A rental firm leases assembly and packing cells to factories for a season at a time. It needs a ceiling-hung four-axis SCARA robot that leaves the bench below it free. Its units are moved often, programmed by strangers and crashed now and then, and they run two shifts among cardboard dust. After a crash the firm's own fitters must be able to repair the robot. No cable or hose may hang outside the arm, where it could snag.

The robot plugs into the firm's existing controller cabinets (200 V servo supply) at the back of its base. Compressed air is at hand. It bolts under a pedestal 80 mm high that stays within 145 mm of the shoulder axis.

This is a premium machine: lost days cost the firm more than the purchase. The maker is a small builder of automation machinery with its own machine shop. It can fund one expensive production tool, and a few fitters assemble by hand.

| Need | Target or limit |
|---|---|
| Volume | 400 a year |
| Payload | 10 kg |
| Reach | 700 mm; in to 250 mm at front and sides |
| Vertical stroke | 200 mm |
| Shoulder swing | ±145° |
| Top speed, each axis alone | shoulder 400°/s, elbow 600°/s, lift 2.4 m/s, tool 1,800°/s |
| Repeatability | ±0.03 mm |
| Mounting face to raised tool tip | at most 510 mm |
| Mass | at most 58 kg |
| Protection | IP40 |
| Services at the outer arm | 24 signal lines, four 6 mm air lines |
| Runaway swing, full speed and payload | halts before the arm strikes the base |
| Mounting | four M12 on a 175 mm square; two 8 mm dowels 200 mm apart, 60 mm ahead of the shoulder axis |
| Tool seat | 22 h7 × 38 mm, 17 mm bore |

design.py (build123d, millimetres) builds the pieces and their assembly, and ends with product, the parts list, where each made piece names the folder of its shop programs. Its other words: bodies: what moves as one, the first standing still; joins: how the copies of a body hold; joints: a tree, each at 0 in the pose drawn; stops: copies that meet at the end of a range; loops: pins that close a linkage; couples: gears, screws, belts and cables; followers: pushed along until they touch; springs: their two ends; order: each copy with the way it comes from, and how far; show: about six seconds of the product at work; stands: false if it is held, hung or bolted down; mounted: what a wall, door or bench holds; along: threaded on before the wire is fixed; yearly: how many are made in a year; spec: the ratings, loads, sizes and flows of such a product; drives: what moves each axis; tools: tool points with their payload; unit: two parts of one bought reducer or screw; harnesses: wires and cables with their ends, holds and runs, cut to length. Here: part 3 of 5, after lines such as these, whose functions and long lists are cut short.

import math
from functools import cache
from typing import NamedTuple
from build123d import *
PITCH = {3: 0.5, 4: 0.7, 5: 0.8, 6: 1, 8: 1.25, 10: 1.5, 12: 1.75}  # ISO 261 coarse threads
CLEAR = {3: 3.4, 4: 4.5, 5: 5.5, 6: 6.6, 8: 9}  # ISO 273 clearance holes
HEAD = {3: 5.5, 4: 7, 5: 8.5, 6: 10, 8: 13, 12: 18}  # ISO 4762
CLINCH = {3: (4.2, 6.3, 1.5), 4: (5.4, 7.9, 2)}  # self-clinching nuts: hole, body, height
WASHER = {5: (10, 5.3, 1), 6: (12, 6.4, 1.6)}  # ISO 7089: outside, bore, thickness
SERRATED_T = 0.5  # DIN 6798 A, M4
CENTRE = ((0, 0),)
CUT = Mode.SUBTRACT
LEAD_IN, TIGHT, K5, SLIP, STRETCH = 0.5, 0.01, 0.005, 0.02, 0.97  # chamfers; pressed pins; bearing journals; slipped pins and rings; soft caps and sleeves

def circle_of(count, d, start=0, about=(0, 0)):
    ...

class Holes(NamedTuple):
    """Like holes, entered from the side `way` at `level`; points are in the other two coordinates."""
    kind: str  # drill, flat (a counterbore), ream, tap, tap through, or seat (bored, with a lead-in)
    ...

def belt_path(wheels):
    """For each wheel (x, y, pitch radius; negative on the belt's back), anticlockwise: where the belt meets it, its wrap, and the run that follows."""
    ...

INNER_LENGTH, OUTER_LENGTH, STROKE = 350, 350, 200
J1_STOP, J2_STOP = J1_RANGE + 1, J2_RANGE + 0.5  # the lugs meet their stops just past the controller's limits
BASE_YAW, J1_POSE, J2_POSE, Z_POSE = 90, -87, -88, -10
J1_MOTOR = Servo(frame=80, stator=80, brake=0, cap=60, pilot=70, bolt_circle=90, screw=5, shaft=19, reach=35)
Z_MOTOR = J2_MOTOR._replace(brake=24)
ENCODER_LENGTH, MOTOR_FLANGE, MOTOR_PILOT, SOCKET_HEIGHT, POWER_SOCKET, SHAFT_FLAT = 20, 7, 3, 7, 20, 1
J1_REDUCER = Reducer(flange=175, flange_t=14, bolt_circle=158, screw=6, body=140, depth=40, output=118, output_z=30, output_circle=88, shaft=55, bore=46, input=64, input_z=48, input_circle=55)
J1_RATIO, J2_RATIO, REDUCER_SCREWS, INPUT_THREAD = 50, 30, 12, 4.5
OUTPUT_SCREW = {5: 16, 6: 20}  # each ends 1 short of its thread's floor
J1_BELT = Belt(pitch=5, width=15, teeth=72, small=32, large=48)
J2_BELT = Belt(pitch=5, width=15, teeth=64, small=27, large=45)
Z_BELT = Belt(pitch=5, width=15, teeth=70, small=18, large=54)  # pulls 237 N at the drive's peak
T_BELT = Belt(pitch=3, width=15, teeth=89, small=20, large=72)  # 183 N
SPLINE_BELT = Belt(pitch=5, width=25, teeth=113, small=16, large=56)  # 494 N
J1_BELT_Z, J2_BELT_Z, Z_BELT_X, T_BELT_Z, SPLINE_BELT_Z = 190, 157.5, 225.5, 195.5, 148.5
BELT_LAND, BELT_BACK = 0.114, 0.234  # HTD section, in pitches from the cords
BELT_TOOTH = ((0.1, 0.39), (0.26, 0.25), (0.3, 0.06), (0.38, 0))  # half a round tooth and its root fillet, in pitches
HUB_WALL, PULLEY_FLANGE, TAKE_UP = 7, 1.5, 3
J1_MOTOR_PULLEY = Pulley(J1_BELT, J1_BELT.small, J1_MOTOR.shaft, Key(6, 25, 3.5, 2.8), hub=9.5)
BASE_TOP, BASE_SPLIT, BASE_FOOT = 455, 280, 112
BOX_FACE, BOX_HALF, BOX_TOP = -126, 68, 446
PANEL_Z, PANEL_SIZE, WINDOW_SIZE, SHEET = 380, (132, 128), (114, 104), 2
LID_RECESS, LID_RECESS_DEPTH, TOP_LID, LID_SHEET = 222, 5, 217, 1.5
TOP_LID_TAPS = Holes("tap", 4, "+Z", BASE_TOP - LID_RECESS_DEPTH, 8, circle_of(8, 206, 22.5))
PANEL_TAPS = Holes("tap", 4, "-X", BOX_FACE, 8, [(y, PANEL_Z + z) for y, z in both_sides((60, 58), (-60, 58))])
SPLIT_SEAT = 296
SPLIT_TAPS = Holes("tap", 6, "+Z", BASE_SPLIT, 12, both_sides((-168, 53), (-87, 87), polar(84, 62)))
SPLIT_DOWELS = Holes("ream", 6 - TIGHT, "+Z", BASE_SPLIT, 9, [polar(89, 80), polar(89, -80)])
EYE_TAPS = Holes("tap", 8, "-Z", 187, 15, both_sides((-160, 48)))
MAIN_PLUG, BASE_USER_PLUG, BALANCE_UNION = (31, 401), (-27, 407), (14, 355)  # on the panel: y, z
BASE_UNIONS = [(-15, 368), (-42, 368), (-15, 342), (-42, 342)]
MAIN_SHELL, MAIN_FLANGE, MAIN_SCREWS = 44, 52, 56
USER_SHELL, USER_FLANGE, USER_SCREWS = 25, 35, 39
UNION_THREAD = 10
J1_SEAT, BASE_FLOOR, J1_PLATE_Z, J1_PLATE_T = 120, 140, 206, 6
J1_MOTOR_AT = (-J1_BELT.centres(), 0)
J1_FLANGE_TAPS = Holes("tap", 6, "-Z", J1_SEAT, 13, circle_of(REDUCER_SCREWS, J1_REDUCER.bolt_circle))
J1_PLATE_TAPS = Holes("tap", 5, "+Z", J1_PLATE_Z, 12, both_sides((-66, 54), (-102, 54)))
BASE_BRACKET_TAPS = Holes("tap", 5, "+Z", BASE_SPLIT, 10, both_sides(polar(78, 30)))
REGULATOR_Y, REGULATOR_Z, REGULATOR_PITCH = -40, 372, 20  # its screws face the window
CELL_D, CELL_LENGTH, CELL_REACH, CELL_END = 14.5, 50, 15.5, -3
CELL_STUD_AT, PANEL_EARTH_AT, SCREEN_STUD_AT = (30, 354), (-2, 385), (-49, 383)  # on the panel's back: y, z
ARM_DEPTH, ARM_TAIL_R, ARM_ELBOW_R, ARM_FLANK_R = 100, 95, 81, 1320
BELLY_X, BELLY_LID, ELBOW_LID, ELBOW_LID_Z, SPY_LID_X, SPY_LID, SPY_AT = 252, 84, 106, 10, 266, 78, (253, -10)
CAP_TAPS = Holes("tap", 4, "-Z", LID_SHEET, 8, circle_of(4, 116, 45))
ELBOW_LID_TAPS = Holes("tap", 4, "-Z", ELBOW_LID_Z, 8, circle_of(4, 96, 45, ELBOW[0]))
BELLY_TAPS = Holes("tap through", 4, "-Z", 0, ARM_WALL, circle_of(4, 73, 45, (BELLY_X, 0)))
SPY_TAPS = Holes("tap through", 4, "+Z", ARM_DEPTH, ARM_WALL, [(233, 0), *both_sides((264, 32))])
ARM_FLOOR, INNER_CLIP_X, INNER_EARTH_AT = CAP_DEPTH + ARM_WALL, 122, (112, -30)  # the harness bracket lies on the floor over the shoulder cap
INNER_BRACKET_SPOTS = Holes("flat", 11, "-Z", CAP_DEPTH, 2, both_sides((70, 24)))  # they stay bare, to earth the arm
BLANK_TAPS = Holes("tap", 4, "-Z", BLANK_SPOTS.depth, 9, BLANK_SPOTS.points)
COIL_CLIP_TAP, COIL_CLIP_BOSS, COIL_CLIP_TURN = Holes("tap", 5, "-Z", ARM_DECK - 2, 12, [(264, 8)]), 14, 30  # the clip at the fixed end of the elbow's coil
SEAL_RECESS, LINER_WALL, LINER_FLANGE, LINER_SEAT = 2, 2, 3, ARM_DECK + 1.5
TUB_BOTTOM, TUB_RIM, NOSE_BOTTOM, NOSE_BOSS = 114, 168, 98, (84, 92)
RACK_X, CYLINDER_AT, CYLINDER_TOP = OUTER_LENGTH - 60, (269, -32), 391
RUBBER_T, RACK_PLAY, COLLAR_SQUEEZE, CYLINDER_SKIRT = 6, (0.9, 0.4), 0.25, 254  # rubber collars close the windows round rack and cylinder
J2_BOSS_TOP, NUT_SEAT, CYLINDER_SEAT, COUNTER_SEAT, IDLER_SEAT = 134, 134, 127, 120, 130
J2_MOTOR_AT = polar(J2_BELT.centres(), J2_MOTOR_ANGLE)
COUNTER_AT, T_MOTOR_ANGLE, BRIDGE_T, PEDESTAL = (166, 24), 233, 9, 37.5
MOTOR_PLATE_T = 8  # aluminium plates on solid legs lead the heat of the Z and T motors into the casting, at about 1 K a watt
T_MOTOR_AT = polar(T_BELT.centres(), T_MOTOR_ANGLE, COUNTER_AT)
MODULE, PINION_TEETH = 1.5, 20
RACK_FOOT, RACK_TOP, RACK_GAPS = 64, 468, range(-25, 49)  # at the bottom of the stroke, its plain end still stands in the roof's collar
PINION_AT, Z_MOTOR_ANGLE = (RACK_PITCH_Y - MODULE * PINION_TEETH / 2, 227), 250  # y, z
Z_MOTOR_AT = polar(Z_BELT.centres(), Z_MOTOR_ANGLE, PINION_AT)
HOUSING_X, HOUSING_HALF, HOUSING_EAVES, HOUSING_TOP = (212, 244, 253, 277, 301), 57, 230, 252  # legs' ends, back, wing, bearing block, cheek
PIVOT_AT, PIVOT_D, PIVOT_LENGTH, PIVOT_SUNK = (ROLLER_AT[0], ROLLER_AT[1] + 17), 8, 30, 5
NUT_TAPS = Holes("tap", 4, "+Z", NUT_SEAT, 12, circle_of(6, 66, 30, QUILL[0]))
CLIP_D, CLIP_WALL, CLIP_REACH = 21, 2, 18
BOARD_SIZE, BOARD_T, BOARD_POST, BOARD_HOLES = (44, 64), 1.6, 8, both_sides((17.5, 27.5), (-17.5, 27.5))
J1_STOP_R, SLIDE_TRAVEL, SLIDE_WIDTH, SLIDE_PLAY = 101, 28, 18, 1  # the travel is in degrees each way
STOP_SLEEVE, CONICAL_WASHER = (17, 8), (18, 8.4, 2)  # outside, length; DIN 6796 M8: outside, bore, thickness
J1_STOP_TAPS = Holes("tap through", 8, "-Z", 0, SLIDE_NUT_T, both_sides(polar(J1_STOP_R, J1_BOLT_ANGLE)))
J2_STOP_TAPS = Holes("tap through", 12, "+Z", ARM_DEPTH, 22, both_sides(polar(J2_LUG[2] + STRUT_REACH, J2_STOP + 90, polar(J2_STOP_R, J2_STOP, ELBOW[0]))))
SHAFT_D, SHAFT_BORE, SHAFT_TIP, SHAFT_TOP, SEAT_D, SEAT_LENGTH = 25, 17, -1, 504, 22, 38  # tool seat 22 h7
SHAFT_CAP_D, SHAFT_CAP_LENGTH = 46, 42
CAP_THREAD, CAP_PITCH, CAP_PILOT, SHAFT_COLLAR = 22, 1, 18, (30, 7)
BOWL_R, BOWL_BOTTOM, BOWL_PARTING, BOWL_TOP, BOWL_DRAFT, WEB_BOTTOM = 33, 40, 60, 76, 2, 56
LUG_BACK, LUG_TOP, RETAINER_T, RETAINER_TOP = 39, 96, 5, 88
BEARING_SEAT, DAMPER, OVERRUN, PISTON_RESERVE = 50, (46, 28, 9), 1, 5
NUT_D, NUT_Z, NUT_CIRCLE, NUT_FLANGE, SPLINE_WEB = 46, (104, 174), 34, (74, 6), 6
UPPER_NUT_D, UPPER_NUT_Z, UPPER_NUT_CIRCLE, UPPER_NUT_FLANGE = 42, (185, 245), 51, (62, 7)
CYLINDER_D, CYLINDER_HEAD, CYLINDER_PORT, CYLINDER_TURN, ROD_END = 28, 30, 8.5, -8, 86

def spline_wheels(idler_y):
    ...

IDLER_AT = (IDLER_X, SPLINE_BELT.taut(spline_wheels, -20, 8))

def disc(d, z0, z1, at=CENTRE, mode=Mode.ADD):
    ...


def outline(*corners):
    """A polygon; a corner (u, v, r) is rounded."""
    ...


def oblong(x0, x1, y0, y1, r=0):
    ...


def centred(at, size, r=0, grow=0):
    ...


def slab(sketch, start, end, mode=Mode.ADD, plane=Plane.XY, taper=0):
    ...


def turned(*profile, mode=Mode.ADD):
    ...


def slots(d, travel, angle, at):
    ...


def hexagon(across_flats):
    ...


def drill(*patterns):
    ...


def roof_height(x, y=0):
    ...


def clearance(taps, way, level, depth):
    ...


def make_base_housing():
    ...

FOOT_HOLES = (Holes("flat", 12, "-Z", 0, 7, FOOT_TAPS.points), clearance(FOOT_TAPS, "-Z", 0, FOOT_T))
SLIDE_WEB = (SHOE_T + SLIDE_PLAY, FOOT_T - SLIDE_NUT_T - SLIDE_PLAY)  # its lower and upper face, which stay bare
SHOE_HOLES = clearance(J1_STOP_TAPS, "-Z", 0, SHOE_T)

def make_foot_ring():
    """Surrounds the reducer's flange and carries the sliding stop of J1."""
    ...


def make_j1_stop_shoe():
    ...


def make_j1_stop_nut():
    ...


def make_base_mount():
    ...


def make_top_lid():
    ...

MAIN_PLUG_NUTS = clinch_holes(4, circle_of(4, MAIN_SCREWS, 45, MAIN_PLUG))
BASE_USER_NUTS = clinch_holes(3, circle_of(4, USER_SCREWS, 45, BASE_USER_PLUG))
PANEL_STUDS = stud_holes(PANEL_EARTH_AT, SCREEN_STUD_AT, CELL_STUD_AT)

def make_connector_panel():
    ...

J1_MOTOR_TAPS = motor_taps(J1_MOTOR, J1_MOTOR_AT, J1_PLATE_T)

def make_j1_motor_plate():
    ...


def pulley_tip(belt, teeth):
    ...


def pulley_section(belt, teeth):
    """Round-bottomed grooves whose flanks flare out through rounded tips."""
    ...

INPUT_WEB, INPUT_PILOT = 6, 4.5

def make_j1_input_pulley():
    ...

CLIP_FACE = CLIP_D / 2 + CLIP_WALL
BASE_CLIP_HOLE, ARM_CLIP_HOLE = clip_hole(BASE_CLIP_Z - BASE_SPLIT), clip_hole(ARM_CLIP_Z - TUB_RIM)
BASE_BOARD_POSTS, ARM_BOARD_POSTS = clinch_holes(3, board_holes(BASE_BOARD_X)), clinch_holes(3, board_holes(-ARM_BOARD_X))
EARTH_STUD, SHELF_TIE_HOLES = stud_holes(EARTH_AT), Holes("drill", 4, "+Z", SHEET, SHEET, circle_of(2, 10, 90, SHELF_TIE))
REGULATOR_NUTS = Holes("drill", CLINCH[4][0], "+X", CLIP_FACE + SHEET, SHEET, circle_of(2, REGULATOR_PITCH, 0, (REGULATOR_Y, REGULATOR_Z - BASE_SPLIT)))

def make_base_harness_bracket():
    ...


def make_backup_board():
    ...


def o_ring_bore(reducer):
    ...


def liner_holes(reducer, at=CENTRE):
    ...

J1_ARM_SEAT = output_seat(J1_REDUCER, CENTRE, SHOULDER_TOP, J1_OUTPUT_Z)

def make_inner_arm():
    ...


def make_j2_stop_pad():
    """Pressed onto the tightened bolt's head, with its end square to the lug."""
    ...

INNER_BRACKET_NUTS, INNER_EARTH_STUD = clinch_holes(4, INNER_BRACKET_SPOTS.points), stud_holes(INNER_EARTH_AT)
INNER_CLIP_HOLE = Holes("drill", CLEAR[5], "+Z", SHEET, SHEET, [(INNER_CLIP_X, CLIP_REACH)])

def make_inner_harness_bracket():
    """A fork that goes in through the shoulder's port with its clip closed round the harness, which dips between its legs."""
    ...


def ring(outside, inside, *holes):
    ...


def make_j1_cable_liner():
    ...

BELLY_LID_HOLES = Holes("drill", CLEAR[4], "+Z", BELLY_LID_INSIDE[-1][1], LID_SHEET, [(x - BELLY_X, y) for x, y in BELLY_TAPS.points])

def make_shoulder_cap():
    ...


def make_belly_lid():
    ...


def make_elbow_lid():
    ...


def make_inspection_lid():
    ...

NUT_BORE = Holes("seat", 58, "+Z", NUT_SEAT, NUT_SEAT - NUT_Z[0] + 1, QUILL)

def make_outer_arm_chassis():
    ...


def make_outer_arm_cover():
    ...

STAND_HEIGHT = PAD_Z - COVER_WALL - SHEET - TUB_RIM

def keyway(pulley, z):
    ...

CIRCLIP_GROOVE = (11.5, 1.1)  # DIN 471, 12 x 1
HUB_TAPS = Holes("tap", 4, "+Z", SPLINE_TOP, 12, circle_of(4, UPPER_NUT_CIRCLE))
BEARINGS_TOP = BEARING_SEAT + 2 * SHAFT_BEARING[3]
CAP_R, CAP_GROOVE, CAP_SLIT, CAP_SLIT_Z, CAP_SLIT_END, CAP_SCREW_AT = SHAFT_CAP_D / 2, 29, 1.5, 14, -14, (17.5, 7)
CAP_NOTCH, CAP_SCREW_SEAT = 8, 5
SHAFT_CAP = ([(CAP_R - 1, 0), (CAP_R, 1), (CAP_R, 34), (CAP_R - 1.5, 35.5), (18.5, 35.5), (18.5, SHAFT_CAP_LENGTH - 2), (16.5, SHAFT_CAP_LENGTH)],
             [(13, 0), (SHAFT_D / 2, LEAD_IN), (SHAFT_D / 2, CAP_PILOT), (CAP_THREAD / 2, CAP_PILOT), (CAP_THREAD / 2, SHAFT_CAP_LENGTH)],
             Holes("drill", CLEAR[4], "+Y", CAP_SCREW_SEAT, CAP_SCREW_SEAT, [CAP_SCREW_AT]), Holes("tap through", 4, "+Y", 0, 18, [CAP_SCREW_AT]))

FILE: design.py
def make_shaft_cap():
    with BuildPart() as cap:
        add(ring(*SHAFT_CAP))
        turned((CAP_R - 1, CAP_GROOVE), (CAP_R, CAP_GROOVE), (CAP_R, CAP_GROOVE + CAP_SLIT), (CAP_R - 1, CAP_GROOVE + CAP_SLIT), mode=CUT)
        slab(oblong(CAP_SLIT_END, SHAFT_CAP_D, -SHAFT_CAP_D, SHAFT_CAP_D), CAP_SLIT_Z, CAP_SLIT_Z + CAP_SLIT, CUT)
        slab(oblong(0, SHAFT_CAP_D, -CAP_SLIT / 2, CAP_SLIT / 2), 0, CAP_SLIT_Z, CUT)
        slab(slots(CAP_NOTCH, 2 * (CAP_R - CAP_SCREW_AT[0]), 0, [(CAP_R, CAP_SCREW_AT[1])]), -CAP_SCREW_SEAT, -CAP_R, CUT, Plane.XZ)
    return cap.part


# ---- Bought parts
@cache
def cap_screw(d, length):  # ISO 4762
    head = HEAD[d] / 2
    with BuildPart() as screw:
        turned((0, -length), (0.38 * d, -length), (d / 2, 0.12 * d - length), (d / 2, 0), (head, 0), (head, 0.9 * d), (head - 0.1 * d, d), (0, d))
        slab(hexagon(0.8 * d), 0.45 * d, d, CUT)
    return screw.part


@cache
def button_screw(d, length):  # ISO 7380
    with BuildPart() as screw:
        turned((0, -length), (0.38 * d, -length), (d / 2, 0.12 * d - length), (d / 2, 0), (0.95 * d, 0), (0.86 * d, 0.22 * d), (0.4 * d, 0.55 * d), (0, 0.55 * d))
        slab(hexagon(0.62 * d), 0.2 * d, d, CUT)
    return screw.part


@cache
def set_screw(d, length):  # ISO 4026
    with BuildPart() as screw:
        turned((0, -length), (0.38 * d, -length), (d / 2, 0.12 * d - length), (d / 2, 0), (0, 0))
        slab(hexagon(d / 2), -d / 2, 0, CUT)
    return screw.part


@cache
def dowel(d, length):  # ISO 2338
    with BuildPart() as pin:
        disc(d, 0, length)
        chamfer(pin.edges().filter_by(GeomType.CIRCLE), d / 10)
    return pin.part


@cache
def nut(d, across_flats, height):
    with BuildPart() as piece:
        slab(hexagon(across_flats), 0, height)
        disc(d, 0, height, mode=CUT)
    return piece.part


@cache
def sleeve(outside, bore, z0, z1):
    with BuildPart() as piece:
        disc(outside, z0, z1)
        disc(bore, z0, z1, mode=CUT)
    return piece.part


@cache
def lock_nut(d):  # ISO 10511
    across_flats, body, height = {4: (7, 3.2, 5), 8: (13, 6.8, 9.2)}[d]
    with BuildPart() as piece:
        add([nut(d, across_flats, body), sleeve(0.94 * across_flats, d, body, height)])
    return piece.part


@cache
def clinch_nut(d):
    hole, body, height = CLINCH[d]
    return ring([(hole / 2, -0.9), (hole / 2, 0), (body / 2, 0), (body / 2, height)], [(d / 2, -0.9), (d / 2, height)])


@cache
def clinch_stud(d, length):
    with BuildPart() as stud:
        turned((0, 0), (d / 2, 0), (d / 2, length - 0.12 * d), (0.38 * d, length), (0, length))
    return stud.part


@cache
def parallel_key(key):
    with BuildPart() as piece:
        slab(slots(key.width, key.length - key.width, 0, CENTRE), 0, key.width)
        chamfer(piece.edges().filter_by(Plane.XY), 0.2)
    return piece.part


STUD = 7


@cache
def standoff(length):
    with BuildPart() as post:
        slab(hexagon(7), 0, length)
        disc(4, -STUD, 0)
        disc(4, length - 10, length, mode=CUT)
    return post.part

def make_pivot_screw():  # ISO 7379
    r, top = PIVOT_D / 2 - 0.015, PIVOT_LENGTH + 5.5
    with BuildPart() as screw:
        turned((0, -11), (2.4, -11), (3, -10.4), (3, -2.6), (2.3, -2.6), (2.3, 0), (r, 0), (r, PIVOT_LENGTH), (6.5, PIVOT_LENGTH), (6.5, top - 0.5), (6, top), (0, top))
        slab(hexagon(4), top - 3.3, top, CUT)
    return screw.part


def make_serrated_washer():  # DIN 6798 A, M4, pressed flat
    with BuildPart() as washer:
        add(sleeve(8, 4.3, 0, SERRATED_T))
        with PolarLocations(4, 11):
            Box(2, 0.4, 3 * SERRATED_T, mode=CUT)
    return washer.part


def raceway(r, width):
    return [(r, 0), (r, width / 2 - 1), (r - 1, width / 2), (r, width / 2 + 1), (r, width)]


@cache
def inner_ring(bore, land, outside, width):
    r = bore / 2
    return ring(raceway(land / 2, width), [(r + 0.3, 0), (r, 0.3), (r, width - 0.3), (r + 0.3, width)])


@cache
def outer_ring(bore, land, outside, width):
    r = outside / 2
    return ring([(r - 0.3, 0), (r, 0.3), (r, width - 0.3), (r - 0.3, width)], raceway(land / 2 + 0.05, width))


def o_ring(reducer):
    with BuildPart() as seal:
        Torus(o_ring_bore(reducer) / 2 + 1.25, 1.25)
    return seal.part


def make_circlip():
    with BuildPart() as clip:
        disc(15.1, 0, 1)
        disc(4, 0, 1, [(-3.6, -7), (3.6, -7)])
        disc(CIRCLIP_GROOVE[0], 0, 1, mode=CUT)
        disc(1.7, 0, 1, [(-3.6, -7), (3.6, -7)], CUT)
        slab(oblong(-1.65, 1.65, -10, 0), 0, 1, CUT)
    return clip.part


@cache
def make_eye_bolt():  # DIN 580 M8
    with BuildPart() as bolt:
        turned((0, -13), (3.2, -13), (4, -12.2), (4, 0), (10, 0), (10, 2.7), (2.2, 6), (0, 6))
        with Locations(Location((0, 0, 18), (90, 0, 0))):
            Torus(14, 4)
    return bolt.part


def reducer_housing(u):
    """Flange, circular spline and the crossed roller bearing's outer ring; the seat is z = 0, the input looks up."""
    body, out, gear, low = u.body / 2 - 0.02, u.output / 2, 0.37 * u.body, 4 - u.output_z
    return ring([(body, low), (body, -u.flange_t), (u.flange / 2, -u.flange_t), (u.flange / 2, 0), (body, 0), (body, u.depth - 1), (body - 1, u.depth)],
                [(out + 5, low), (out + 5, low + 5), (out + 0.05, low + 5), (out + 0.05, -2), (gear + 3, -2), (gear + 3, 10), (gear, 10), (gear, u.depth - 6), (u.shaft / 2 + 0.05, u.depth - 6), (u.shaft / 2 + 0.05, u.depth)],
                Holes("drill", CLEAR[u.screw], "+Z", 0, u.flange_t, circle_of(REDUCER_SCREWS, u.bolt_circle)))


def output_threads(u):
    return Holes("tap through", u.screw, "-Z", -u.output_z, 1.5 * u.screw, circle_of(REDUCER_SCREWS, u.output_circle))


def input_threads(u):
    return Holes("tap through", 4, "+Z", u.input_z, INPUT_THREAD, circle_of(6, u.input_circle))


def reducer_output(u):
    """The bearing's inner ring with the flexspline's cup."""
    out, cup, bore, low = u.output / 2 - 0.02, 0.37 * u.body - 0.3, u.shaft / 2 + 0.3, -u.output_z
    return ring([(out - LEAD_IN, low), (out, low + LEAD_IN), (out, -2.05), (cup, -2.05), (cup, u.depth - 7)], [(bore, low), (bore, -2.05), (cup - 1, -2.05), (cup - 1, u.depth - 7)], output_threads(u))


def reducer_input(u):
    """The hollow shaft with the wave generator."""
    r, cam, end, low = u.shaft / 2, 0.37 * u.body - 1.6, u.input / 2 - 0.02, -1 - u.output_z
    return ring([(r, low), (r, 12), (cam, 12), (cam, u.depth - 8), (r, u.depth - 8), (r, u.depth + 0.1), (end, u.depth + 0.1), (end, u.input_z - LEAD_IN), (end - LEAD_IN, u.input_z)],
                [(u.bore / 2, low), (u.bore / 2, u.input_z)], input_threads(u))


def lip_seal(u):
    r, z = u.output / 2, 4 - u.output_z
    return ring([(r + 5, z), (r + 5, z + 5), (r + 3.8, z + 5), (r + 3.8, z + 1.2), (r + 2, z + 1.2), (r + 1.2, z + 4)], [(r + 1, z), (r, z + 3.5)])


def socket(r, z, pocket):
    """A motor's receptacle, looking along x."""
    slab(centred((0, z), pocket, 0, 1.2), r - 4, r + SOCKET_HEIGHT, plane=Plane.YZ)
    slab(centred((0, z), pocket), r + SOCKET_HEIGHT - 6.2, r + SOCKET_HEIGHT, CUT, Plane.YZ)


def motor_section(m):
    return outline(*[(*corner, 6) for corner in circle_of(8, m.frame / math.cos(math.pi / 8), 22.5)])


def motor_stator(m):
    """The flange's face is z = 0, the shaft points down."""
    with BuildPart() as motor:
        slab(centred((0, 0), (m.frame, m.frame), 6), 0, MOTOR_FLANGE)
        slab(motor_section(m), MOTOR_FLANGE, m.stator)
        disc(m.pilot - 0.04, -MOTOR_PILOT, 0)
        socket(m.frame / 2, POWER_SOCKET if m.brake else m.stator - 10, (10.2 if m.brake else 7.2, 7.2))
        disc(m.frame / 2 + 1, 12, m.stator - 8, mode=CUT)
        disc(m.shaft + 0.06, -MOTOR_PILOT, m.stator, mode=CUT)
        disc(CLEAR[m.screw], 0, MOTOR_FLANGE, circle_of(4, m.bolt_circle, 45), CUT)
    return motor.part


def motor_rotor(m, wheel, belt_z):
    with BuildPart() as rotor:
        disc(m.shaft - 0.02, -m.reach, m.stator + m.brake + 6)
        chamfer(rotor.edges().sort_by(Axis.Z)[0], LEAD_IN)
        disc(m.frame / 2, 12.1, m.stator - 8.1)
        if wheel.key:
            keyway(wheel, belt_z + wheel.key_middle())
        else:
            slab(oblong(m.shaft / 2 - SHAFT_FLAT, m.shaft, -m.shaft, m.shaft), -m.reach, -MOTOR_PILOT - 0.5, CUT)
    return rotor.part


def motor_encoder(m):
    with BuildPart() as cap:
        disc(m.cap, 0, ENCODER_LENGTH)
        fillet(cap.edges().sort_by(Axis.Z)[-1], 3)
        socket(m.cap / 2, ENCODER_LENGTH / 2, (17.6, 6.7))  # JST XA 6
        disc(m.shaft + 1, 0, 7, mode=CUT)
    return cap.part


def make_z_brake():
    with BuildPart() as brake:
        slab(motor_section(Z_MOTOR), 0, Z_MOTOR.brake)
        disc(Z_MOTOR.shaft + 0.2, 0, Z_MOTOR.brake, mode=CUT)
    return brake.part


def stock_pulley(wheel):
    """The smaller pulley of a belt is flanged. The set screws lie along x, over the key or flat, and along y."""
    belt, teeth, bore, key, _ = wheel
    half, end = belt.face(), wheel.hub_end()
    with BuildSketch() as hole:
        Circle(bore / 2)
        if key:
            add(oblong(0, bore / 2 + key.in_hub, -key.width / 2, key.width / 2))
        else:
            add(oblong(bore / 2 - SHAFT_FLAT, bore, -bore, bore), mode=CUT)
    with BuildPart() as pulley:
        slab(pulley_section(belt, teeth), -half, half)
        if teeth == belt.small:
            for side in (-1, 1):
                disc(2 * round(pulley_tip(belt, teeth) + 2), side * half, side * (half + PULLEY_FLANGE))
        disc(bore + 2 * HUB_WALL, half, end)
        slab(hole.sketch, -end, end, CUT)
        drill(*hub_threads(wheel))
    return pulley.part


def hub_threads(wheel):
    return [Holes("tap through", 4, side, wheel.bore / 2 + HUB_WALL, HUB_WALL + SHAFT_FLAT, [(0, wheel.hub_end() - wheel.hub / 2)]) for side in ("+X", "+Y")]


def belt_point(path, s, out):
    """The point s along a belt's cords and `out` toward its back."""
    for (x, y, r), angle, wrap, run in path:
        if s <= wrap * abs(r) + run:
            break
        s -= wrap * abs(r) + run
    turn, on = angle + min(s, wrap * abs(r)) / r, max(s - wrap * abs(r), 0)
    return x + (r + out) * math.cos(turn) - on * math.sin(turn), y + (r + out) * math.sin(turn) + on * math.cos(turn)


def first_tooth(belt, wheels, turn):
    """How far along the belt its first tooth lies, with the large pulley turned so many degrees."""
    return (math.radians(turn) - belt_path(wheels)[0][1]) * wheels[0][2] % belt.pitch


def timing_belt(belt, wheels, turn):
    path, back, land = belt_path(wheels), BELT_BACK * belt.pitch, -BELT_LAND * belt.pitch
    length = sum(wrap * abs(w[2]) + run for w, _, wrap, run in path)
    first, tooth = first_tooth(belt, wheels, turn) / belt.pitch, sorted((side * u, depth) for u, depth in BELT_TOOTH for side in (-1, 1))
    with BuildPart() as loop:
        with BuildSketch():
            with BuildLine():
                s = 0
                for w, _, wrap, run in path:
                    arc = wrap * abs(w[2])
                    ThreePointArc(*[belt_point(path, s + arc * k / 2, back) for k in range(3)])
                    Line(belt_point(path, s + arc, back), belt_point(path, (s := s + arc + run) - 1e-9, back))
            make_face()
            add(outline(*[belt_point(path, (first + k + u) % belt.teeth * length / belt.teeth, land - depth * belt.pitch) for k in range(belt.teeth) for u, depth in tooth]), mode=CUT)
        extrude(amount=belt.width / 2, both=True)
    return loop.part


def small_turn(belt, wheels, turn):
    """The angle at which the small pulley has a groove under a tooth of the belt."""
    (large, _, wrap, run), (small, angle, *_) = belt_path(wheels)[:2]
    return math.degrees(angle + (first_tooth(belt, wheels, turn) - wrap * large[2] - run) % belt.pitch / small[2])


TRACKS = circle_of(4, SHAFT_D + 1.6, 45)
NUT_THREADS = Holes("tap through", 4, "+Z", NUT_Z[1], 8, circle_of(6, NUT_CIRCLE))
LOCKNUT_T, CAP_Z = 8.2, SHAFT_TOP - SHAFT_CAP_LENGTH


def make_spline_shaft():
    """It hangs on the bearings by its collar; they and their nut go on over the tool's seat."""
    r, seat, neck, shoulder, top = SHAFT_D / 2, SEAT_D / 2, CAP_THREAD / 2, SHAFT_TIP + SEAT_LENGTH, CAP_Z + CAP_PILOT
    collar, collar_top = SHAFT_COLLAR[0] / 2, BEARINGS_TOP + SHAFT_COLLAR[1]
    with BuildPart() as shaft:
        turned((SHAFT_BORE / 2, SHAFT_TIP), (seat - LEAD_IN, SHAFT_TIP), (seat, SHAFT_TIP + LEAD_IN), (seat, shoulder), (r, shoulder), (r, BEARINGS_TOP), (collar, BEARINGS_TOP), (collar, collar_top),
               (r - 0.02, collar_top), (r - 0.02, top - 0.3), (r - 0.3, top), (neck, top), (neck, SHAFT_TOP - LEAD_IN), (neck - LEAD_IN, SHAFT_TOP), (SHAFT_BORE / 2, SHAFT_TOP))
        disc(4, RETAINER_TOP + 2, top, TRACKS, CUT)
        slab(oblong(-seat, 1 - seat, -seat, seat), SHAFT_TIP + 8, SHAFT_TIP + 18, CUT)  # flat for the tool's set screw
        slab(slots(3, 5.5, 90, [(0, SHAFT_TIP + 31.25)]), -seat, 1.5 - seat, CUT, Plane.YZ)  # keyway 3 N9
    return shaft.part


def make_spline_nut():
    with BuildPart() as piece:
        disc(NUT_D - 0.04, *NUT_Z)
        chamfer(piece.edges().filter_by(GeomType.CIRCLE), LEAD_IN)
        disc(NUT_D + 6, NUT_SEAT - 20, NUT_SEAT - 2)  # the two rows of support balls
        disc(SHAFT_D + 0.06, *NUT_Z, mode=CUT)
        disc(3.9, NUT_Z[0] + 4, NUT_Z[1] - 4, TRACKS)  # the ball rows
        drill(NUT_THREADS)
    return piece.part


def make_upper_spline_nut():
    (low, top), (flange, thickness) = UPPER_NUT_Z, UPPER_NUT_FLANGE
    with BuildPart() as piece:
        disc(UPPER_NUT_D - SLIP, low, top)
        chamfer(piece.edges().sort_by(Axis.Z)[0], LEAD_IN)
        disc(flange, top - thickness, top)
        disc(SHAFT_D + 0.06, low, top, mode=CUT)
        disc(3.9, low + 4, top - 4, TRACKS)  # the ball rows
        drill(clearance(HUB_TAPS, "+Z", top, thickness))
    return piece.part


def make_spline_outer_ring():
    r, z, (flange, thickness) = NUT_BORE.d / 2 - 0.02, NUT_SEAT, NUT_FLANGE
    inside = [(NUT_D / 2 + 0.3, z - 28), (NUT_D / 2 + 0.3, z - 20.05), (NUT_D / 2 + 3.04, z - 20.05), (NUT_D / 2 + 3.04, z - 1.95), (NUT_D / 2 + 0.3, z - 1.95), (NUT_D / 2 + 0.3, z + thickness)]
    return ring([(r - LEAD_IN, z - 28), (r, z - 27.5), (r, z), (flange / 2, z), (flange / 2, z + thickness)], inside,
                Holes("drill", CLEAR[4], "-Z", z, thickness, [(x - OUTER_LENGTH, y) for x, y in NUT_TAPS.points]))


def make_shaft_locknut():
    with BuildPart() as piece:
        turned((12.5, 0), (16, 0), (19, 1.7), (19, LOCKNUT_T), (12.5, LOCKNUT_T))
        with PolarLocations(19, 4):
            Box(4, 5, 3 * LOCKNUT_T, mode=CUT)
    return piece.part


CYLINDER_PORT_TAP = Holes("tap through", 9.73, "+X", CYLINDER_HEAD / 2, 7, [(0, CYLINDER_SEAT + CYLINDER_PORT)])  # G1/8


def make_balance_cylinder():
    z, head, top = CYLINDER_SEAT, CYLINDER_HEAD / 2, CYLINDER_TOP
    with BuildPart() as body:
        turned((5.04, z - 22), (11, z - 22), (11, z), (head, z), (head, z + 17), (CYLINDER_D / 2, z + 17), (CYLINDER_D / 2, top - 22), (17, top - 22, 1), (17, top, 2), (0, top),
               (0, top - 14), (12.5, top - 14), (12.5, z + 17), (5.04, z + 17))
        slab(oblong(8, head, -7, 7), z, z + 17)
        for side in (-1, 1):  # spanner flats
            slab(centred((0, side * 17), (30, 4)), top - 18, top, CUT)
        drill(CYLINDER_PORT_TAP, Holes("drill", 8, "-Y", -17, 12, [(0, top - 11)]))  # the upper side breathes freely
        disc(3, z + CYLINDER_PORT, z + 18, [(8, 0)], CUT)
    return body.part


def make_piston_rod():
    piston = CYLINDER_SEAT + 17 + PISTON_RESERVE + STROKE
    with BuildPart() as rod:
        disc(10, ROD_END, piston)
        disc(24.92, piston, CYLINDER_TOP - 14 - PISTON_RESERVE)
    return rod.part


def make_floating_joint():
    with BuildPart() as joint:
        disc(8, WEB_BOTTOM - 11, RACK_FOOT)
        slab(hexagon(13), RACK_FOOT, RACK_FOOT + 6)
        disc(24, RACK_FOOT + 6, ROD_END - 2)
        slab(hexagon(14), ROD_END - 2, ROD_END + 10)
        disc(10, ROD_END - 1, ROD_END + 10, mode=CUT)
    return joint.part


ELBOW_OUT, ELBOW_UP, UNION_BACK, PLUG_BACK, PLUG_FLANGE = 13, 20, 14, 10, 2.5


def make_cylinder_elbow():
    """The thread points to -z, the hose leaves along y."""
    with BuildPart() as elbow:
        disc(9.73, -6, 0)
        slab(hexagon(13), 0, 5)
        disc(12, 5, ELBOW_OUT + 7)
        with Locations(Plane.XZ * Pos(0, ELBOW_OUT, -ELBOW_UP / 2)):
            Cylinder(5.8, ELBOW_UP)
            Cylinder(3, ELBOW_UP, mode=CUT)
        disc(4.5, -6, ELBOW_OUT, mode=CUT)
    return elbow.part


@cache
def make_air_union():
    with BuildPart() as union:
        disc(UNION_THREAD, -UNION_BACK, 0)
        slab(hexagon(12), 0, 4)
        turned((0, 4), (5.2, 4), (5.2, 10), (4, 10), (4, 11.5), (5.6, 11.5), (5.6, 13), (0, 13))
        disc(6, -UNION_BACK, 13, mode=CUT)
    return union.part


@cache
def receptacle(shell, flange, screws, d, rings):
    """A round box-mount receptacle; the panel's face is z = 0. rings: pins on each circle."""
    with BuildPart() as plug:
        slab(centred((0, 0), (flange, flange), 3), 0, PLUG_FLANGE)
        disc(shell, PLUG_FLANGE, 20)
        disc(shell - 2, -PLUG_BACK, 0)
        disc(shell - 5, 8, 20, mode=CUT)
        for k, count in enumerate(rings):
            disc(shell / 28, 8, 15, circle_of(count, (shell - 9) * (k + 1) / len(rings)))
        disc(CLEAR[d], 0, PLUG_FLANGE, circle_of(4, screws, 45), CUT)
    return plug.part


@cache
def make_dust_cap():
    r = STRETCH * USER_SHELL / 2
    with BuildPart() as cap:
        turned((r, 7), (r + 5.5, 7), (r + 5.5, 9), (r + 4, 9), (r + 4, 23, 1.5), (0, 23), (0, 20), (r, 20))
    return cap.part


REGULATOR_SIZE, REGULATOR_BODY, REGULATOR_EAR, REGULATOR_INLET, REGULATOR_SOCKET = 42, (-84, -8), 4, (8, -20), (-10, -40)


def make_balance_regulator():
    """It hangs by its ear; its back is x = 0, and its screws lie at z = 0. Inlet and M8 socket are in front, the outlet on top."""
    half, (low, top) = REGULATOR_SIZE / 2, REGULATOR_BODY
    with BuildPart() as valve:
        slab(centred((-half, 0), (REGULATOR_SIZE,) * 2, 4), low, top)
        slab(oblong(-16, 16, top - 4, 6, 3), -REGULATOR_EAR, 0, plane=Plane.YZ)
        drill(Holes("drill", CLEAR[4], "+X", 0, REGULATOR_EAR, circle_of(2, REGULATOR_PITCH)), Holes("drill", 8, "-X", -REGULATOR_SIZE, 7.2, [REGULATOR_SOCKET]),
              Holes("drill", 6, "-X", -REGULATOR_SIZE, half, [REGULATOR_INLET]), Holes("drill", 6, "+Z", top, top - REGULATOR_INLET[1] + 4, [(-half, REGULATOR_INLET[0])]))
    return valve.part


@cache
def p_clip(d, reach, screw):
    """The screw stands at the origin; the bundle runs along y, at x = -reach."""
    r = d / 2 + CLIP_WALL
    with BuildPart() as clip:
        slab(outline((-reach, -6), (screw + 1, -6, 4), (screw + 1, 6, 4), (-reach, 6)), 0, CLIP_WALL - 0.2)
        with Locations(Plane.XZ * Pos(-reach, r)):
            Cylinder(r, 12)
            Cylinder(d / 2, 12, mode=CUT)
        disc(screw + 0.3, 0, CLIP_WALL, mode=CUT)
    return clip.part


@cache
def make_backup_cell():
    with BuildPart() as cell:
        disc(CELL_D, 0, CELL_LENGTH)
        fillet(cell.edges().filter_by(GeomType.CIRCLE), 1)
    return cell.part


# ---- Where the links and shafts stand
BASE = Pos(0, 0, -SHAFT_TIP - Z_POSE) * Rot(0, 0, BASE_YAW)
INNER = BASE * Rot(0, 0, J1_POSE)
OUTER = INNER * Pos(INNER_LENGTH, 0, 0) * Rot(0, 0, J2_POSE)
NOSE = OUTER * Pos(OUTER_LENGTH, 0, 0)
SLIDE = NOSE * Pos(0, 0, Z_POSE)
ALONG = OUTER * Plane.YZ.location  # z along the outer arm
OVER = Rot(180, 0, 0)

PINION_TURN = math.degrees(Z_POSE / (MODULE * PINION_TEETH / 2))
J1_LOOP = (J1_BELT, J1_BELT.wheels((0, 0), J1_MOTOR_AT), 0)
J2_LOOP = (J2_BELT, J2_BELT.wheels((0, 0), J2_MOTOR_AT), 0)
Z_LOOP = (Z_BELT, Z_BELT.wheels(PINION_AT, Z_MOTOR_AT), PINION_TURN)
SPLINE_LOOP = (SPLINE_BELT, spline_wheels(IDLER_AT[1]), 0)
T_LOOP = (T_BELT, T_BELT.wheels(COUNTER_AT, T_MOTOR_AT), small_turn(*SPLINE_LOOP) + 9 * 360 / SPLINE_BELT.small)  # both set screws look past the pedestal
PINION = ALONG * Pos(*PINION_AT) * Rot(0, 0, PINION_TURN)
COUNTER = OUTER * Pos(*COUNTER_AT) * Rot(0, 0, T_LOOP[2])
IDLER, BRIDGE = OUTER * Pos(*IDLER_AT), OUTER * Pos(0, 0, TUB_RIM)
BALANCE = OUTER * Pos(*CYLINDER_AT) * Rot(0, 0, CYLINDER_TURN)
J1_PLATE, J2_PLATE = BASE * Pos(0, 0, J1_PLATE_Z), OUTER * Pos(0, 0, TUB_RIM)
Z_PLATE, T_PLATE = ALONG * Pos(0, 0, HOUSING_X[0] - MOTOR_PLATE_T), BRIDGE * Pos(0, 0, PEDESTAL)
BASE_SHELF, ARM_SHELF = BASE * Pos(0, 0, BASE_SPLIT), OUTER * Pos(0, 0, TUB_RIM) * Rot(0, 0, 180)
INNER_SHELF = INNER * Pos(0, 0, ARM_FLOOR)
BASE_PANEL, ARM_PANEL = BASE * Plane.YZ.offset(BOX_FACE - SHEET).location, OUTER * Pos(0, 0, TUB_RIM + STAND_HEIGHT)
CLIP_TAB_T = CLIP_WALL - 0.2
BLUE, CREAM = "#3c5088 paint", "#efecdf paint"


# ---- Parts list. Black screws are class 12.9, the others 8.8; every thread without a lock nut gets medium thread locker, except in the ABS cover and at the earth screws.
class Item(NamedTuple):
    body: str
    make: object
    entry: dict
    places: list


PARTS = {}


def made(name, body, make, material, finish, *places):
    PARTS[name] = Item(body, make, {"folder": make.__name__.removeprefix("make_"), "material": material, "finish": finish}, places)


def bought(name, body, make, sold_as, places, material=None, finish=None, grams=None, **more):
    given = {"bought": sold_as, "material": material, "finish": finish, "grams": grams, **more}
    PARTS[name] = Item(body, make, {k: v for k, v in given.items() if v is not None}, places)


def screws(name, body, size, places, standard="ISO4762", finish="zinc steel"):
    shape = {"ISO4762": cap_screw, "ISO7380": button_screw, "ISO4026": set_screw}[standard]
    bought(name, body, lambda: shape(*size), f"{standard} M{size[0]}x{size[1]}", places, finish=finish)


def on(frame, holes, above=0):
    return [frame * place for place in holes.places(above)]


def up(frame, z):
    return frame * Pos(0, 0, z)


def in_roof(at):
    """Where a collar lies flush in the falling roof."""
    x, y = at
    fall = math.degrees(math.atan(roof_height(x - 0.5) - roof_height(x + 0.5)))
    return OUTER * Pos(x, y, roof_height(x, y) - RUBBER_T / 2) * Rot(0, fall, 0) * Pos(0, 0, -RUBBER_T / 2)


def thread(male, d, z0, z1, pitch=None):
    return {"male": male, "d": d, "pitch": pitch or PITCH[d], "from": [0, 0, z0], "to": [0, 0, z1]}


def threads(holes, pitch=None):
    return [{"male": False, "d": holes.d, "pitch": pitch or PITCH[holes.d], "from": list(p.position), "to": list(up(p, -holes.depth).position)} for p in holes.places()]


def posts(name, body, length, places):
    bought(name, body, lambda: standoff(length), f"male-female hexagon standoff M4 x {length} + {STUD}, steel", places, "steel", "zinc steel", round(0.29 * length, 1),
           threads=[thread(True, 4, 0, -STUD), thread(False, 4, length, length - 10)])


def circlip(name, body, place):
    bought(name, body, make_circlip, "shaft circlip DIN 471 12 x 1, groove 11.5 x 1.1", [place], "spring steel", "blackened steel", 0.5, flexible=True)


def bearings(name, sold_as, size, fixed, turning, places, grams=(None, None), **more):
    bought(f"{name} outer ring", fixed, lambda: outer_ring(*size), sold_as, places, grams=grams[0], **more)
    bought(f"{name} inner ring", turning, lambda: inner_ring(*size), sold_as, places, grams=grams[1], **more)


def plate_screws(name, body, length, link, taps, above):
    """Screws on washers, in the slots that set a belt."""
    outside, bore, thickness = WASHER[taps.d]
    bought(f"{name} washer", body, lambda: sleeve(outside, bore, 0, thickness), f"ISO7089 M{taps.d}", on(link, taps, above))
    screws(f"{name} screw", body, (taps.d, length), on(link, taps, above + thickness))


def clinch_nuts(name, body, d, places):
    bought(name, body, lambda: clinch_nut(d), f"CLINCH M{d}", places)


def studs(name, body, places, grip=0):
    """Studs, flush with the sheet's far face, each with a lock nut."""
    bought(f"{name} stud", body, lambda: clinch_stud(4, 12), "STUD M4x12", [up(p, -SHEET) for p in places])
    bought(f"{name} nut", body, lambda: lock_nut(4), "ISO10511 M4", [up(p, grip) for p in places])


def pulley(name, body, wheel, place):
    """A key or a flat in the bore carries the torque; the set screws take up its play. Pulleys with little metal under their teeth are steel."""
    belt, teeth, bore, key, hub = wheel
    steel, taps = teeth <= 20, hub_threads(wheel)
    volume = math.pi * (((belt.radius(teeth) - 1) ** 2 - bore ** 2 / 4) * 2 * belt.face() + HUB_WALL * (bore + HUB_WALL) * hub)
    bought(name, body, lambda: stock_pulley(wheel), f"timing pulley HTD {belt.pitch}M, {teeth} teeth, {belt.width} mm belt, bore {bore}, " + ("keyed" if key else "D-shaped"), [place],
           *(("steel C45", "blackened steel") if steel else ("aluminium 7075", "aluminium")), round(volume * (0.0079 if steel else 0.0028)), threads=[t for h in taps for t in threads(h)])
    length, tips = (5, (key.width - key.in_shaft, 0)) if key else (6, (-SHAFT_FLAT, 0))
    screws(f"{name} set screw", body, (4, length), [on(place, h, tip + length - HUB_WALL)[0] for h, tip in zip(taps, tips)], "ISO4026", "black steel")
    if key:
        bought(f"{name} key", body, lambda: parallel_key(key), f"parallel key DIN6885 A {key.width} x {key.width} x {key.length}, steel C45",
               [up(place, wheel.key_middle()) * Plane.YZ.offset(bore / 2 - key.in_shaft).location * Rot(0, 0, 90)], "steel C45", "bright steel", round(0.0075 * key.width ** 2 * key.length, 1))


def belt(name, body, loop, place):
    b = loop[0]
    bought(name, body, lambda: timing_belt(*loop), f"timing belt round-tooth {b.pitch} mm, {b.width} wide, endless, {b.pitch * b.teeth} long, {b.teeth} teeth, high-torque grade", [place], "rubber", "black rubber",
           round(b.pitch ** 2 * b.teeth * b.width / 1470, 1), flexible=True)


def servo(axis, body, m, sold_as, grams, plate, taps, wheel, loop, belt_plane, power, signal, flip=Location()):
    """A motor on its plate, with its pulley and belt; power and signal are the ways that its two sockets look."""
    turning = f"{axis} rotor"
    face = plate * Pos(*loop[1][1][:2], taps.level / 2) * flip * Pos(0, 0, taps.level / 2)
    middle = belt_plane * Pos(*loop[1][1][:2]) * Rot(0, 0, small_turn(*loop)) * flip
    drop = (face.position - middle.position).length
    bought(f"{axis} motor stator", body, lambda: motor_stator(m), sold_as, [face * Rot(0, 0, power)], "aluminium and steel", "black paint", grams[0])
    bought(f"{axis} motor rotor", turning, lambda: motor_rotor(m, wheel, -drop), sold_as, [up(middle, drop)], "steel", "bright steel", grams[1])
    if m.brake:
        bought(f"{axis} brake", body, make_z_brake, sold_as, [up(face, m.stator)], "steel", "grey steel", grams[2])
    bought(f"{axis} encoder", body, lambda: motor_encoder(m), sold_as, [up(face, m.stator + m.brake) * Rot(0, 0, signal)], "PBT", "#8c1f1a plastic", 70)
    fixings = Holes("drill", m.screw, "+Z", MOTOR_FLANGE, 0, circle_of(4, m.bolt_circle, 45))
    screws(f"{axis} motor screw", body, (m.screw, min((MOTOR_FLANGE + taps.level) // 2 * 2, 16)), on(face, fixings))
    pulley(f"{axis} motor pulley", turning, wheel, middle)
    belt(f"{axis} belt", body, loop, belt_plane)


def reducer(axis, body, u, sold_as, grams, link, seat, taps, arm_seat, make_pulley, make_liner):
    """A reducer with its housing on `body` and its output on the inner arm."""
    unit, arm, turning = up(link, seat), INNER * Pos(*arm_seat[0].points[0]), f"{axis} input"
    bought(f"{axis} reducer housing", body, lambda: reducer_housing(u), sold_as, [unit], "alloy steel", "blackened steel", grams[0])
    bought(f"{axis} lip seal", body, lambda: lip_seal(u), sold_as, [unit], "rubber NBR", "black rubber", 10)
    bought(f"{axis} flexspline output", "inner arm", lambda: reducer_output(u), sold_as, [up(arm, seat)], "bearing steel", "bright steel", grams[1], threads=threads(output_threads(u)))
    bought(f"{axis} wave generator", turning, lambda: reducer_input(u), sold_as, [unit], "alloy steel", "bright steel", grams[2], threads=threads(input_threads(u)))
    screws(f"{axis} flange screw", body, (u.screw, 5 * u.screw - 5), on(link, taps, u.flange_t), finish="black steel")
    screws(f"{axis} output screw", "inner arm", (u.screw, OUTPUT_SCREW[u.screw]), on(INNER, arm_seat[-1], -arm_seat[-1].depth), finish="black steel")
    made(f"{axis} input pulley", turning, make_pulley, "aluminium 6061-T6", "anodised aluminium", up(unit, u.input_z))
    screws(f"{axis} input screw", turning, (4, 10), on(unit, input_threads(u), INPUT_WEB))
    made(f"{axis} cable liner", "inner arm", make_liner, "acetal (POM)", "white plastic", arm)
    screws(f"{axis} liner screw", "inner arm", (3, 8), on(arm, liner_holes(u)), "ISO7380")
    bought(f"{axis} O-ring", "inner arm", lambda: o_ring(u), f"ORING {o_ring_bore(u)}x2.5", [up(arm, seat - u.output_z - SEAL_RECESS / 2)], "rubber NBR", "black rubber")


def user_outlets(name, body, faces, screws_at):
    """A capped receptacle for the user's 24 lines, then the air unions, on a panel's outer face."""
    bought(f"{name} user receptacle", body, lambda: receptacle(USER_SHELL, USER_FLANGE, USER_SCREWS, 3, (9, 15)), "round panel receptacle, shell 25, 24 contacts, 3 A", faces[:1], "zinc", "nickel", 40)
    bought(f"{name} dust cap", body, make_dust_cap, "push-on dust cap for shell 25", faces[:1], "TPE", "#e0d818 plastic", 5)
    screws(f"{name} user receptacle screw", body, (3, 6), screws_at, "ISO7380")
    clinch_nuts(f"{name} user receptacle nut", body, 3, [up(p, -PLUG_FLANGE - SHEET) * OVER for p in screws_at])
    bought(f"{name} air union", body, make_air_union, "push-in bulkhead union M10x1, 6 mm tube, 10 bar", faces[1:], "brass", "#27324f plastic", 9, threads=[thread(True, UNION_THREAD, 0, -UNION_BACK, 1)])
    bought(f"{name} union nut", body, lambda: nut(UNION_THREAD, 12, 3), "bulkhead nut M10x1", [up(f, -SHEET - 3) for f in faces[1:]], "brass", "nickel", 1.2, threads=[thread(False, UNION_THREAD, 0, 3, 1)])


def p_clips(name, body, places):
    bought(name, body, lambda: p_clip(CLIP_D, CLIP_REACH, 5), f"P-clip {CLIP_D} mm, rubber-lined steel, M5", places, "zinc steel", "black rubber", 10)


def harness_clips(name, body, places):
    p_clips(name, body, places)
    screws(f"{name} screw", body, (5, 10), [up(p, CLIP_TAB_T) for p in places])
    bought(f"{name} nut", body, lambda: nut(5, 8, 4.7), "ISO4032 M5", [up(p, -SHEET) * OVER for p in places])


def board(name, body, make, shelf, holes):
    middle = sum(x for x, _ in holes.points) / 4
    bought(f"{name} post", body, lambda: sleeve(holes.d, 3, 0, SHEET + BOARD_POST), f"STANDOFF M3x{SHEET + BOARD_POST}", on(shelf, holes, -SHEET))
    made(name, body, make, "FR4", "green plastic", shelf * Pos(middle, 0, SHEET + BOARD_POST))
    screws(f"{name} screw", body, (3, 6), on(shelf, holes, BOARD_POST + BOARD_T), "ISO7380")


# Base and J1
made("Base housing", "base", make_base_housing, "aluminium A356", BLUE, BASE)
made("Base mount", "base", make_base_mount, "aluminium A356", BLUE, BASE)
bought("Base dowel", "base", lambda: dowel(6, 16), "ISO2338 6x16", on(BASE, SPLIT_DOWELS, -SPLIT_DOWELS.depth))
screws("Base screw", "base", (6, 25), on(BASE, SPLIT_TAPS, SPLIT_SEAT - BASE_SPLIT))
made("Foot ring", "base", make_foot_ring, "mild steel S235", BLUE, up(BASE, BASE_FOOT))
screws("Foot ring screw", "base", (6, 20), on(up(BASE, BASE_FOOT), FOOT_HOLES[0], -FOOT_HOLES[0].depth), finish="black steel")
made("Top lid", "base", make_top_lid, "steel DC01", "zinc steel", up(BASE, TOP_LID_TAPS.level))
screws("Top lid screw", "base", (4, 8), on(BASE, TOP_LID_TAPS, LID_SHEET), "ISO7380", "black steel")
bought("Eye bolt", "base", make_eye_bolt, "eye bolt DIN580 M8, 140 kg, steel C15E, zinc-plated", [p * Rot(0, 0, 90) for p in on(BASE, EYE_TAPS)], "forged steel C15E", "zinc steel", 47, threads=[thread(True, 8, -13, 0)])
made("Connector panel", "base", make_connector_panel, "steel DC01", "#5f6158 paint", BASE_PANEL)
screws("Panel screw", "base", (4, 8), on(BASE, PANEL_TAPS, SHEET), "ISO7380")
bought("Motor receptacle", "base", lambda: receptacle(MAIN_SHELL, MAIN_FLANGE, MAIN_SCREWS, 4, (6, 10, 16)), "round panel receptacle, shell 44, 32 contacts, 250 V 13 A", [BASE_PANEL * Pos(*MAIN_PLUG) * OVER], "aluminium", "black plastic", 110)
screws("Motor receptacle screw", "base", (4, 8), [p * OVER for p in on(BASE_PANEL, MAIN_PLUG_NUTS, -SHEET - PLUG_FLANGE)], "ISO7380")
clinch_nuts("Motor receptacle nut", "base", 4, on(BASE_PANEL, MAIN_PLUG_NUTS))

studs("Panel earth", "base", on(BASE_PANEL, PANEL_STUDS)[:2])
user_outlets("Base", "base", [BASE_PANEL * Pos(*at) * OVER for at in (BASE_USER_PLUG, *BASE_UNIONS, BALANCE_UNION)], [p * OVER for p in on(BASE_PANEL, BASE_USER_NUTS, -SHEET - PLUG_FLANGE)])
reducer("J1", "base", J1_REDUCER, "strain wave reducer, hollow, size 40, 50 to 1, 137 N m, with crossed roller bearing", (5230, 1540, 660), BASE, J1_SEAT, J1_FLANGE_TAPS, J1_ARM_SEAT, make_j1_input_pulley, make_j1_cable_liner)
made("J1 motor plate", "base", make_j1_motor_plate, "mild steel S235", "zinc steel", J1_PLATE)
plate_screws("J1 plate", "base", 16, BASE, J1_PLATE_TAPS, J1_PLATE_T)
servo("J1", "base", J1_MOTOR, "AC servo motor 200 V 750 W, 2.39 N m, 6000 rpm, absolute encoder", (1750, 620), J1_PLATE, J1_MOTOR_TAPS, J1_MOTOR_PULLEY, J1_LOOP, up(BASE, J1_BELT_Z), 90, 40)
made("Base harness bracket", "base", make_base_harness_bracket, "steel DC01", "zinc steel", BASE_SHELF)
screws("Base bracket screw", "base", (5, 10), on(BASE, BASE_BRACKET_TAPS, SHEET))
studs("Base earth", "base", on(BASE_SHELF, EARTH_STUD))
harness_clips("Base harness clip", "base", on(BASE_SHELF, BASE_CLIP_HOLE))
board("Backup board", "base", make_backup_board, BASE_SHELF, BASE_BOARD_POSTS)
# The cells come out with the connector panel and are changed one at a time, so the other keeps the encoders' counts.
CELL_CLIPS = [BASE_PANEL * Pos(*CELL_STUD_AT, SHEET + k * CLIP_TAB_T) * Rot(0, 0, turn) for k, turn in enumerate((90, -90))]
bought("Backup cell", "base", make_backup_cell, "lithium cell ER14505 3.6 V with lead and plug",
       [BASE_PANEL * Pos(CELL_END, CELL_STUD_AT[1] + side * CELL_REACH, SHEET + k * CLIP_TAB_T + CLIP_WALL + CELL_D / 2) * Rot(0, 90, 0) for k, side in enumerate((-1, 1))], "steel", "#6b3fa0 plastic", 18)
bought("Cell clip", "base", lambda: p_clip(CELL_D, CELL_REACH, 4), "nylon P-clip 14.5 mm, M4", CELL_CLIPS, "PA6", "white plastic", 1.5)
studs("Cell clip", "base", on(BASE_PANEL, PANEL_STUDS)[2:], 2 * CLIP_TAB_T)
# At full speed the cylinder moves 310 normal litres a minute. The regulator gives and vents that; the hose then costs 85 N of the drive's 680.
bought("Balance regulator", "base", make_balance_regulator, "electro-pneumatic regulator with pressure sensor, relieving, 400 Nl/min each way, 24 V 3 W, 0.5 to 5 bar",
       [BASE * Pos(CLIP_FACE, REGULATOR_Y, REGULATOR_Z)], "aluminium and PBT", "light grey plastic", 250)
clinch_nuts("Regulator nut", "base", 4, on(BASE_SHELF, REGULATOR_NUTS))
screws("Regulator screw", "base", (4, 10), [p * OVER for p in on(BASE_SHELF, REGULATOR_NUTS, -SHEET - REGULATOR_EAR)])

# Inner arm
made("Inner arm", "inner arm", make_inner_arm, "aluminium A356", CREAM, INNER)
made("Shoulder cap", "inner arm", make_shoulder_cap, "aluminium 5052-H32", CREAM, up(INNER, CAP_TAPS.level))
made("Belly lid", "inner arm", make_belly_lid, "aluminium 5052-H32", CREAM, INNER * Pos(BELLY_X, 0, -BELLY_LID_HOLES.level))
made("Elbow lid", "inner arm", make_elbow_lid, "steel DC01", CREAM, up(INNER, ELBOW_LID_Z - LID_SHEET))
made("Inspection lid", "inner arm", make_inspection_lid, "steel DC01", CREAM, up(INNER, ARM_DEPTH))
screws("Lid screw", "inner arm", (4, 8), [p for taps in (CAP_TAPS, BELLY_TAPS, ELBOW_LID_TAPS) for p in on(INNER, taps, LID_SHEET)], "ISO7380")
screws("Inspection lid screw", "inner arm", (4, 8), on(INNER, SPY_TAPS, LID_SHEET), "ISO7380")
screws("Blanking screw", "inner arm", (4, 8), on(INNER, BLANK_TAPS), "ISO7380")
made("Inner harness bracket", "inner arm", make_inner_harness_bracket, "steel DC01", "zinc steel", INNER_SHELF)
clinch_nuts("Inner bracket nut", "inner arm", 4, on(INNER_SHELF, INNER_BRACKET_NUTS))
studs("Inner arm earth", "inner arm", on(INNER_SHELF, INNER_EARTH_STUD))
harness_clips("Inner arm clip", "inner arm", [p * Rot(0, 0, 90) for p in on(INNER_SHELF, INNER_CLIP_HOLE)])
bought("Inner arm earth washer", "inner arm", make_serrated_washer, "serrated lock washer DIN 6798 A, M4", on(INNER, INNER_BRACKET_SPOTS, -INNER_BRACKET_SPOTS.depth), "spring steel", "zinc steel", 0.15)
screws("Inner bracket screw", "inner arm", (4, 12), on(INNER, INNER_BRACKET_SPOTS, SERRATED_T - INNER_BRACKET_SPOTS.depth))
COIL_CLIP = on(INNER, COIL_CLIP_TAP)[0] * Rot(0, 0, 180 - COIL_CLIP_TURN)
p_clips("Coil clip", "inner arm", [COIL_CLIP])
screws("Coil clip thread lock screw", "inner arm", (5, 12), [up(COIL_CLIP, CLIP_TAB_T)])

# Swing stops. The J1 bolts are tightened on the bench until the slide slips at 11 to 15 kN.
STOP_SHOE = up(BASE, BASE_FOOT + SLIDE_PLAY)
J1_BOLTS = on(STOP_SHOE, SHOE_HOLES, CONICAL_WASHER[2])
made("J1 stop shoe", "base", make_j1_stop_shoe, "brass C260", "brass", STOP_SHOE)
made("J1 stop nut", "base", make_j1_stop_nut, "brass C260", "brass", up(BASE, BASE_FOOT + SLIDE_WEB[1]))
bought("J1 stop washer", "base", lambda: sleeve(*CONICAL_WASHER[:2], 0, CONICAL_WASHER[2]), "conical spring washer DIN 6796 M8, 18 x 8.4 x 2",
       on(STOP_SHOE, SHOE_HOLES), "spring steel", "blackened steel", 3.1)
screws("J1 stop bolt", "base", (J1_STOP_TAPS.d, 16), J1_BOLTS, finish="black steel")
bought("J1 stop pad", "base", lambda: sleeve(STOP_SLEEVE[0], STRETCH * HEAD[J1_STOP_TAPS.d], 0, STOP_SLEEVE[1]), "urethane sleeve 12.6 x 17 x 8", J1_BOLTS, "TPU", "black rubber", 1)
screws("J2 stop bolt", "inner arm", (J2_STOP_TAPS.d, 20), on(INNER, J2_STOP_TAPS), finish="black steel")
made("J2 stop pad", "inner arm", make_j2_stop_pad, "aluminium 1050-H14", "aluminium", *[p * Rot(0, 0, side * (J2_STOP - 90)) for p, side in zip(on(INNER, J2_STOP_TAPS), (1, -1))])

# Outer arm and J2
made("Outer arm chassis", "outer arm", make_outer_arm_chassis, "aluminium A356", CREAM, OUTER)
made("Outer arm cover", "outer arm", make_outer_arm_cover, "ABS", "#f3eedb plastic", OUTER)
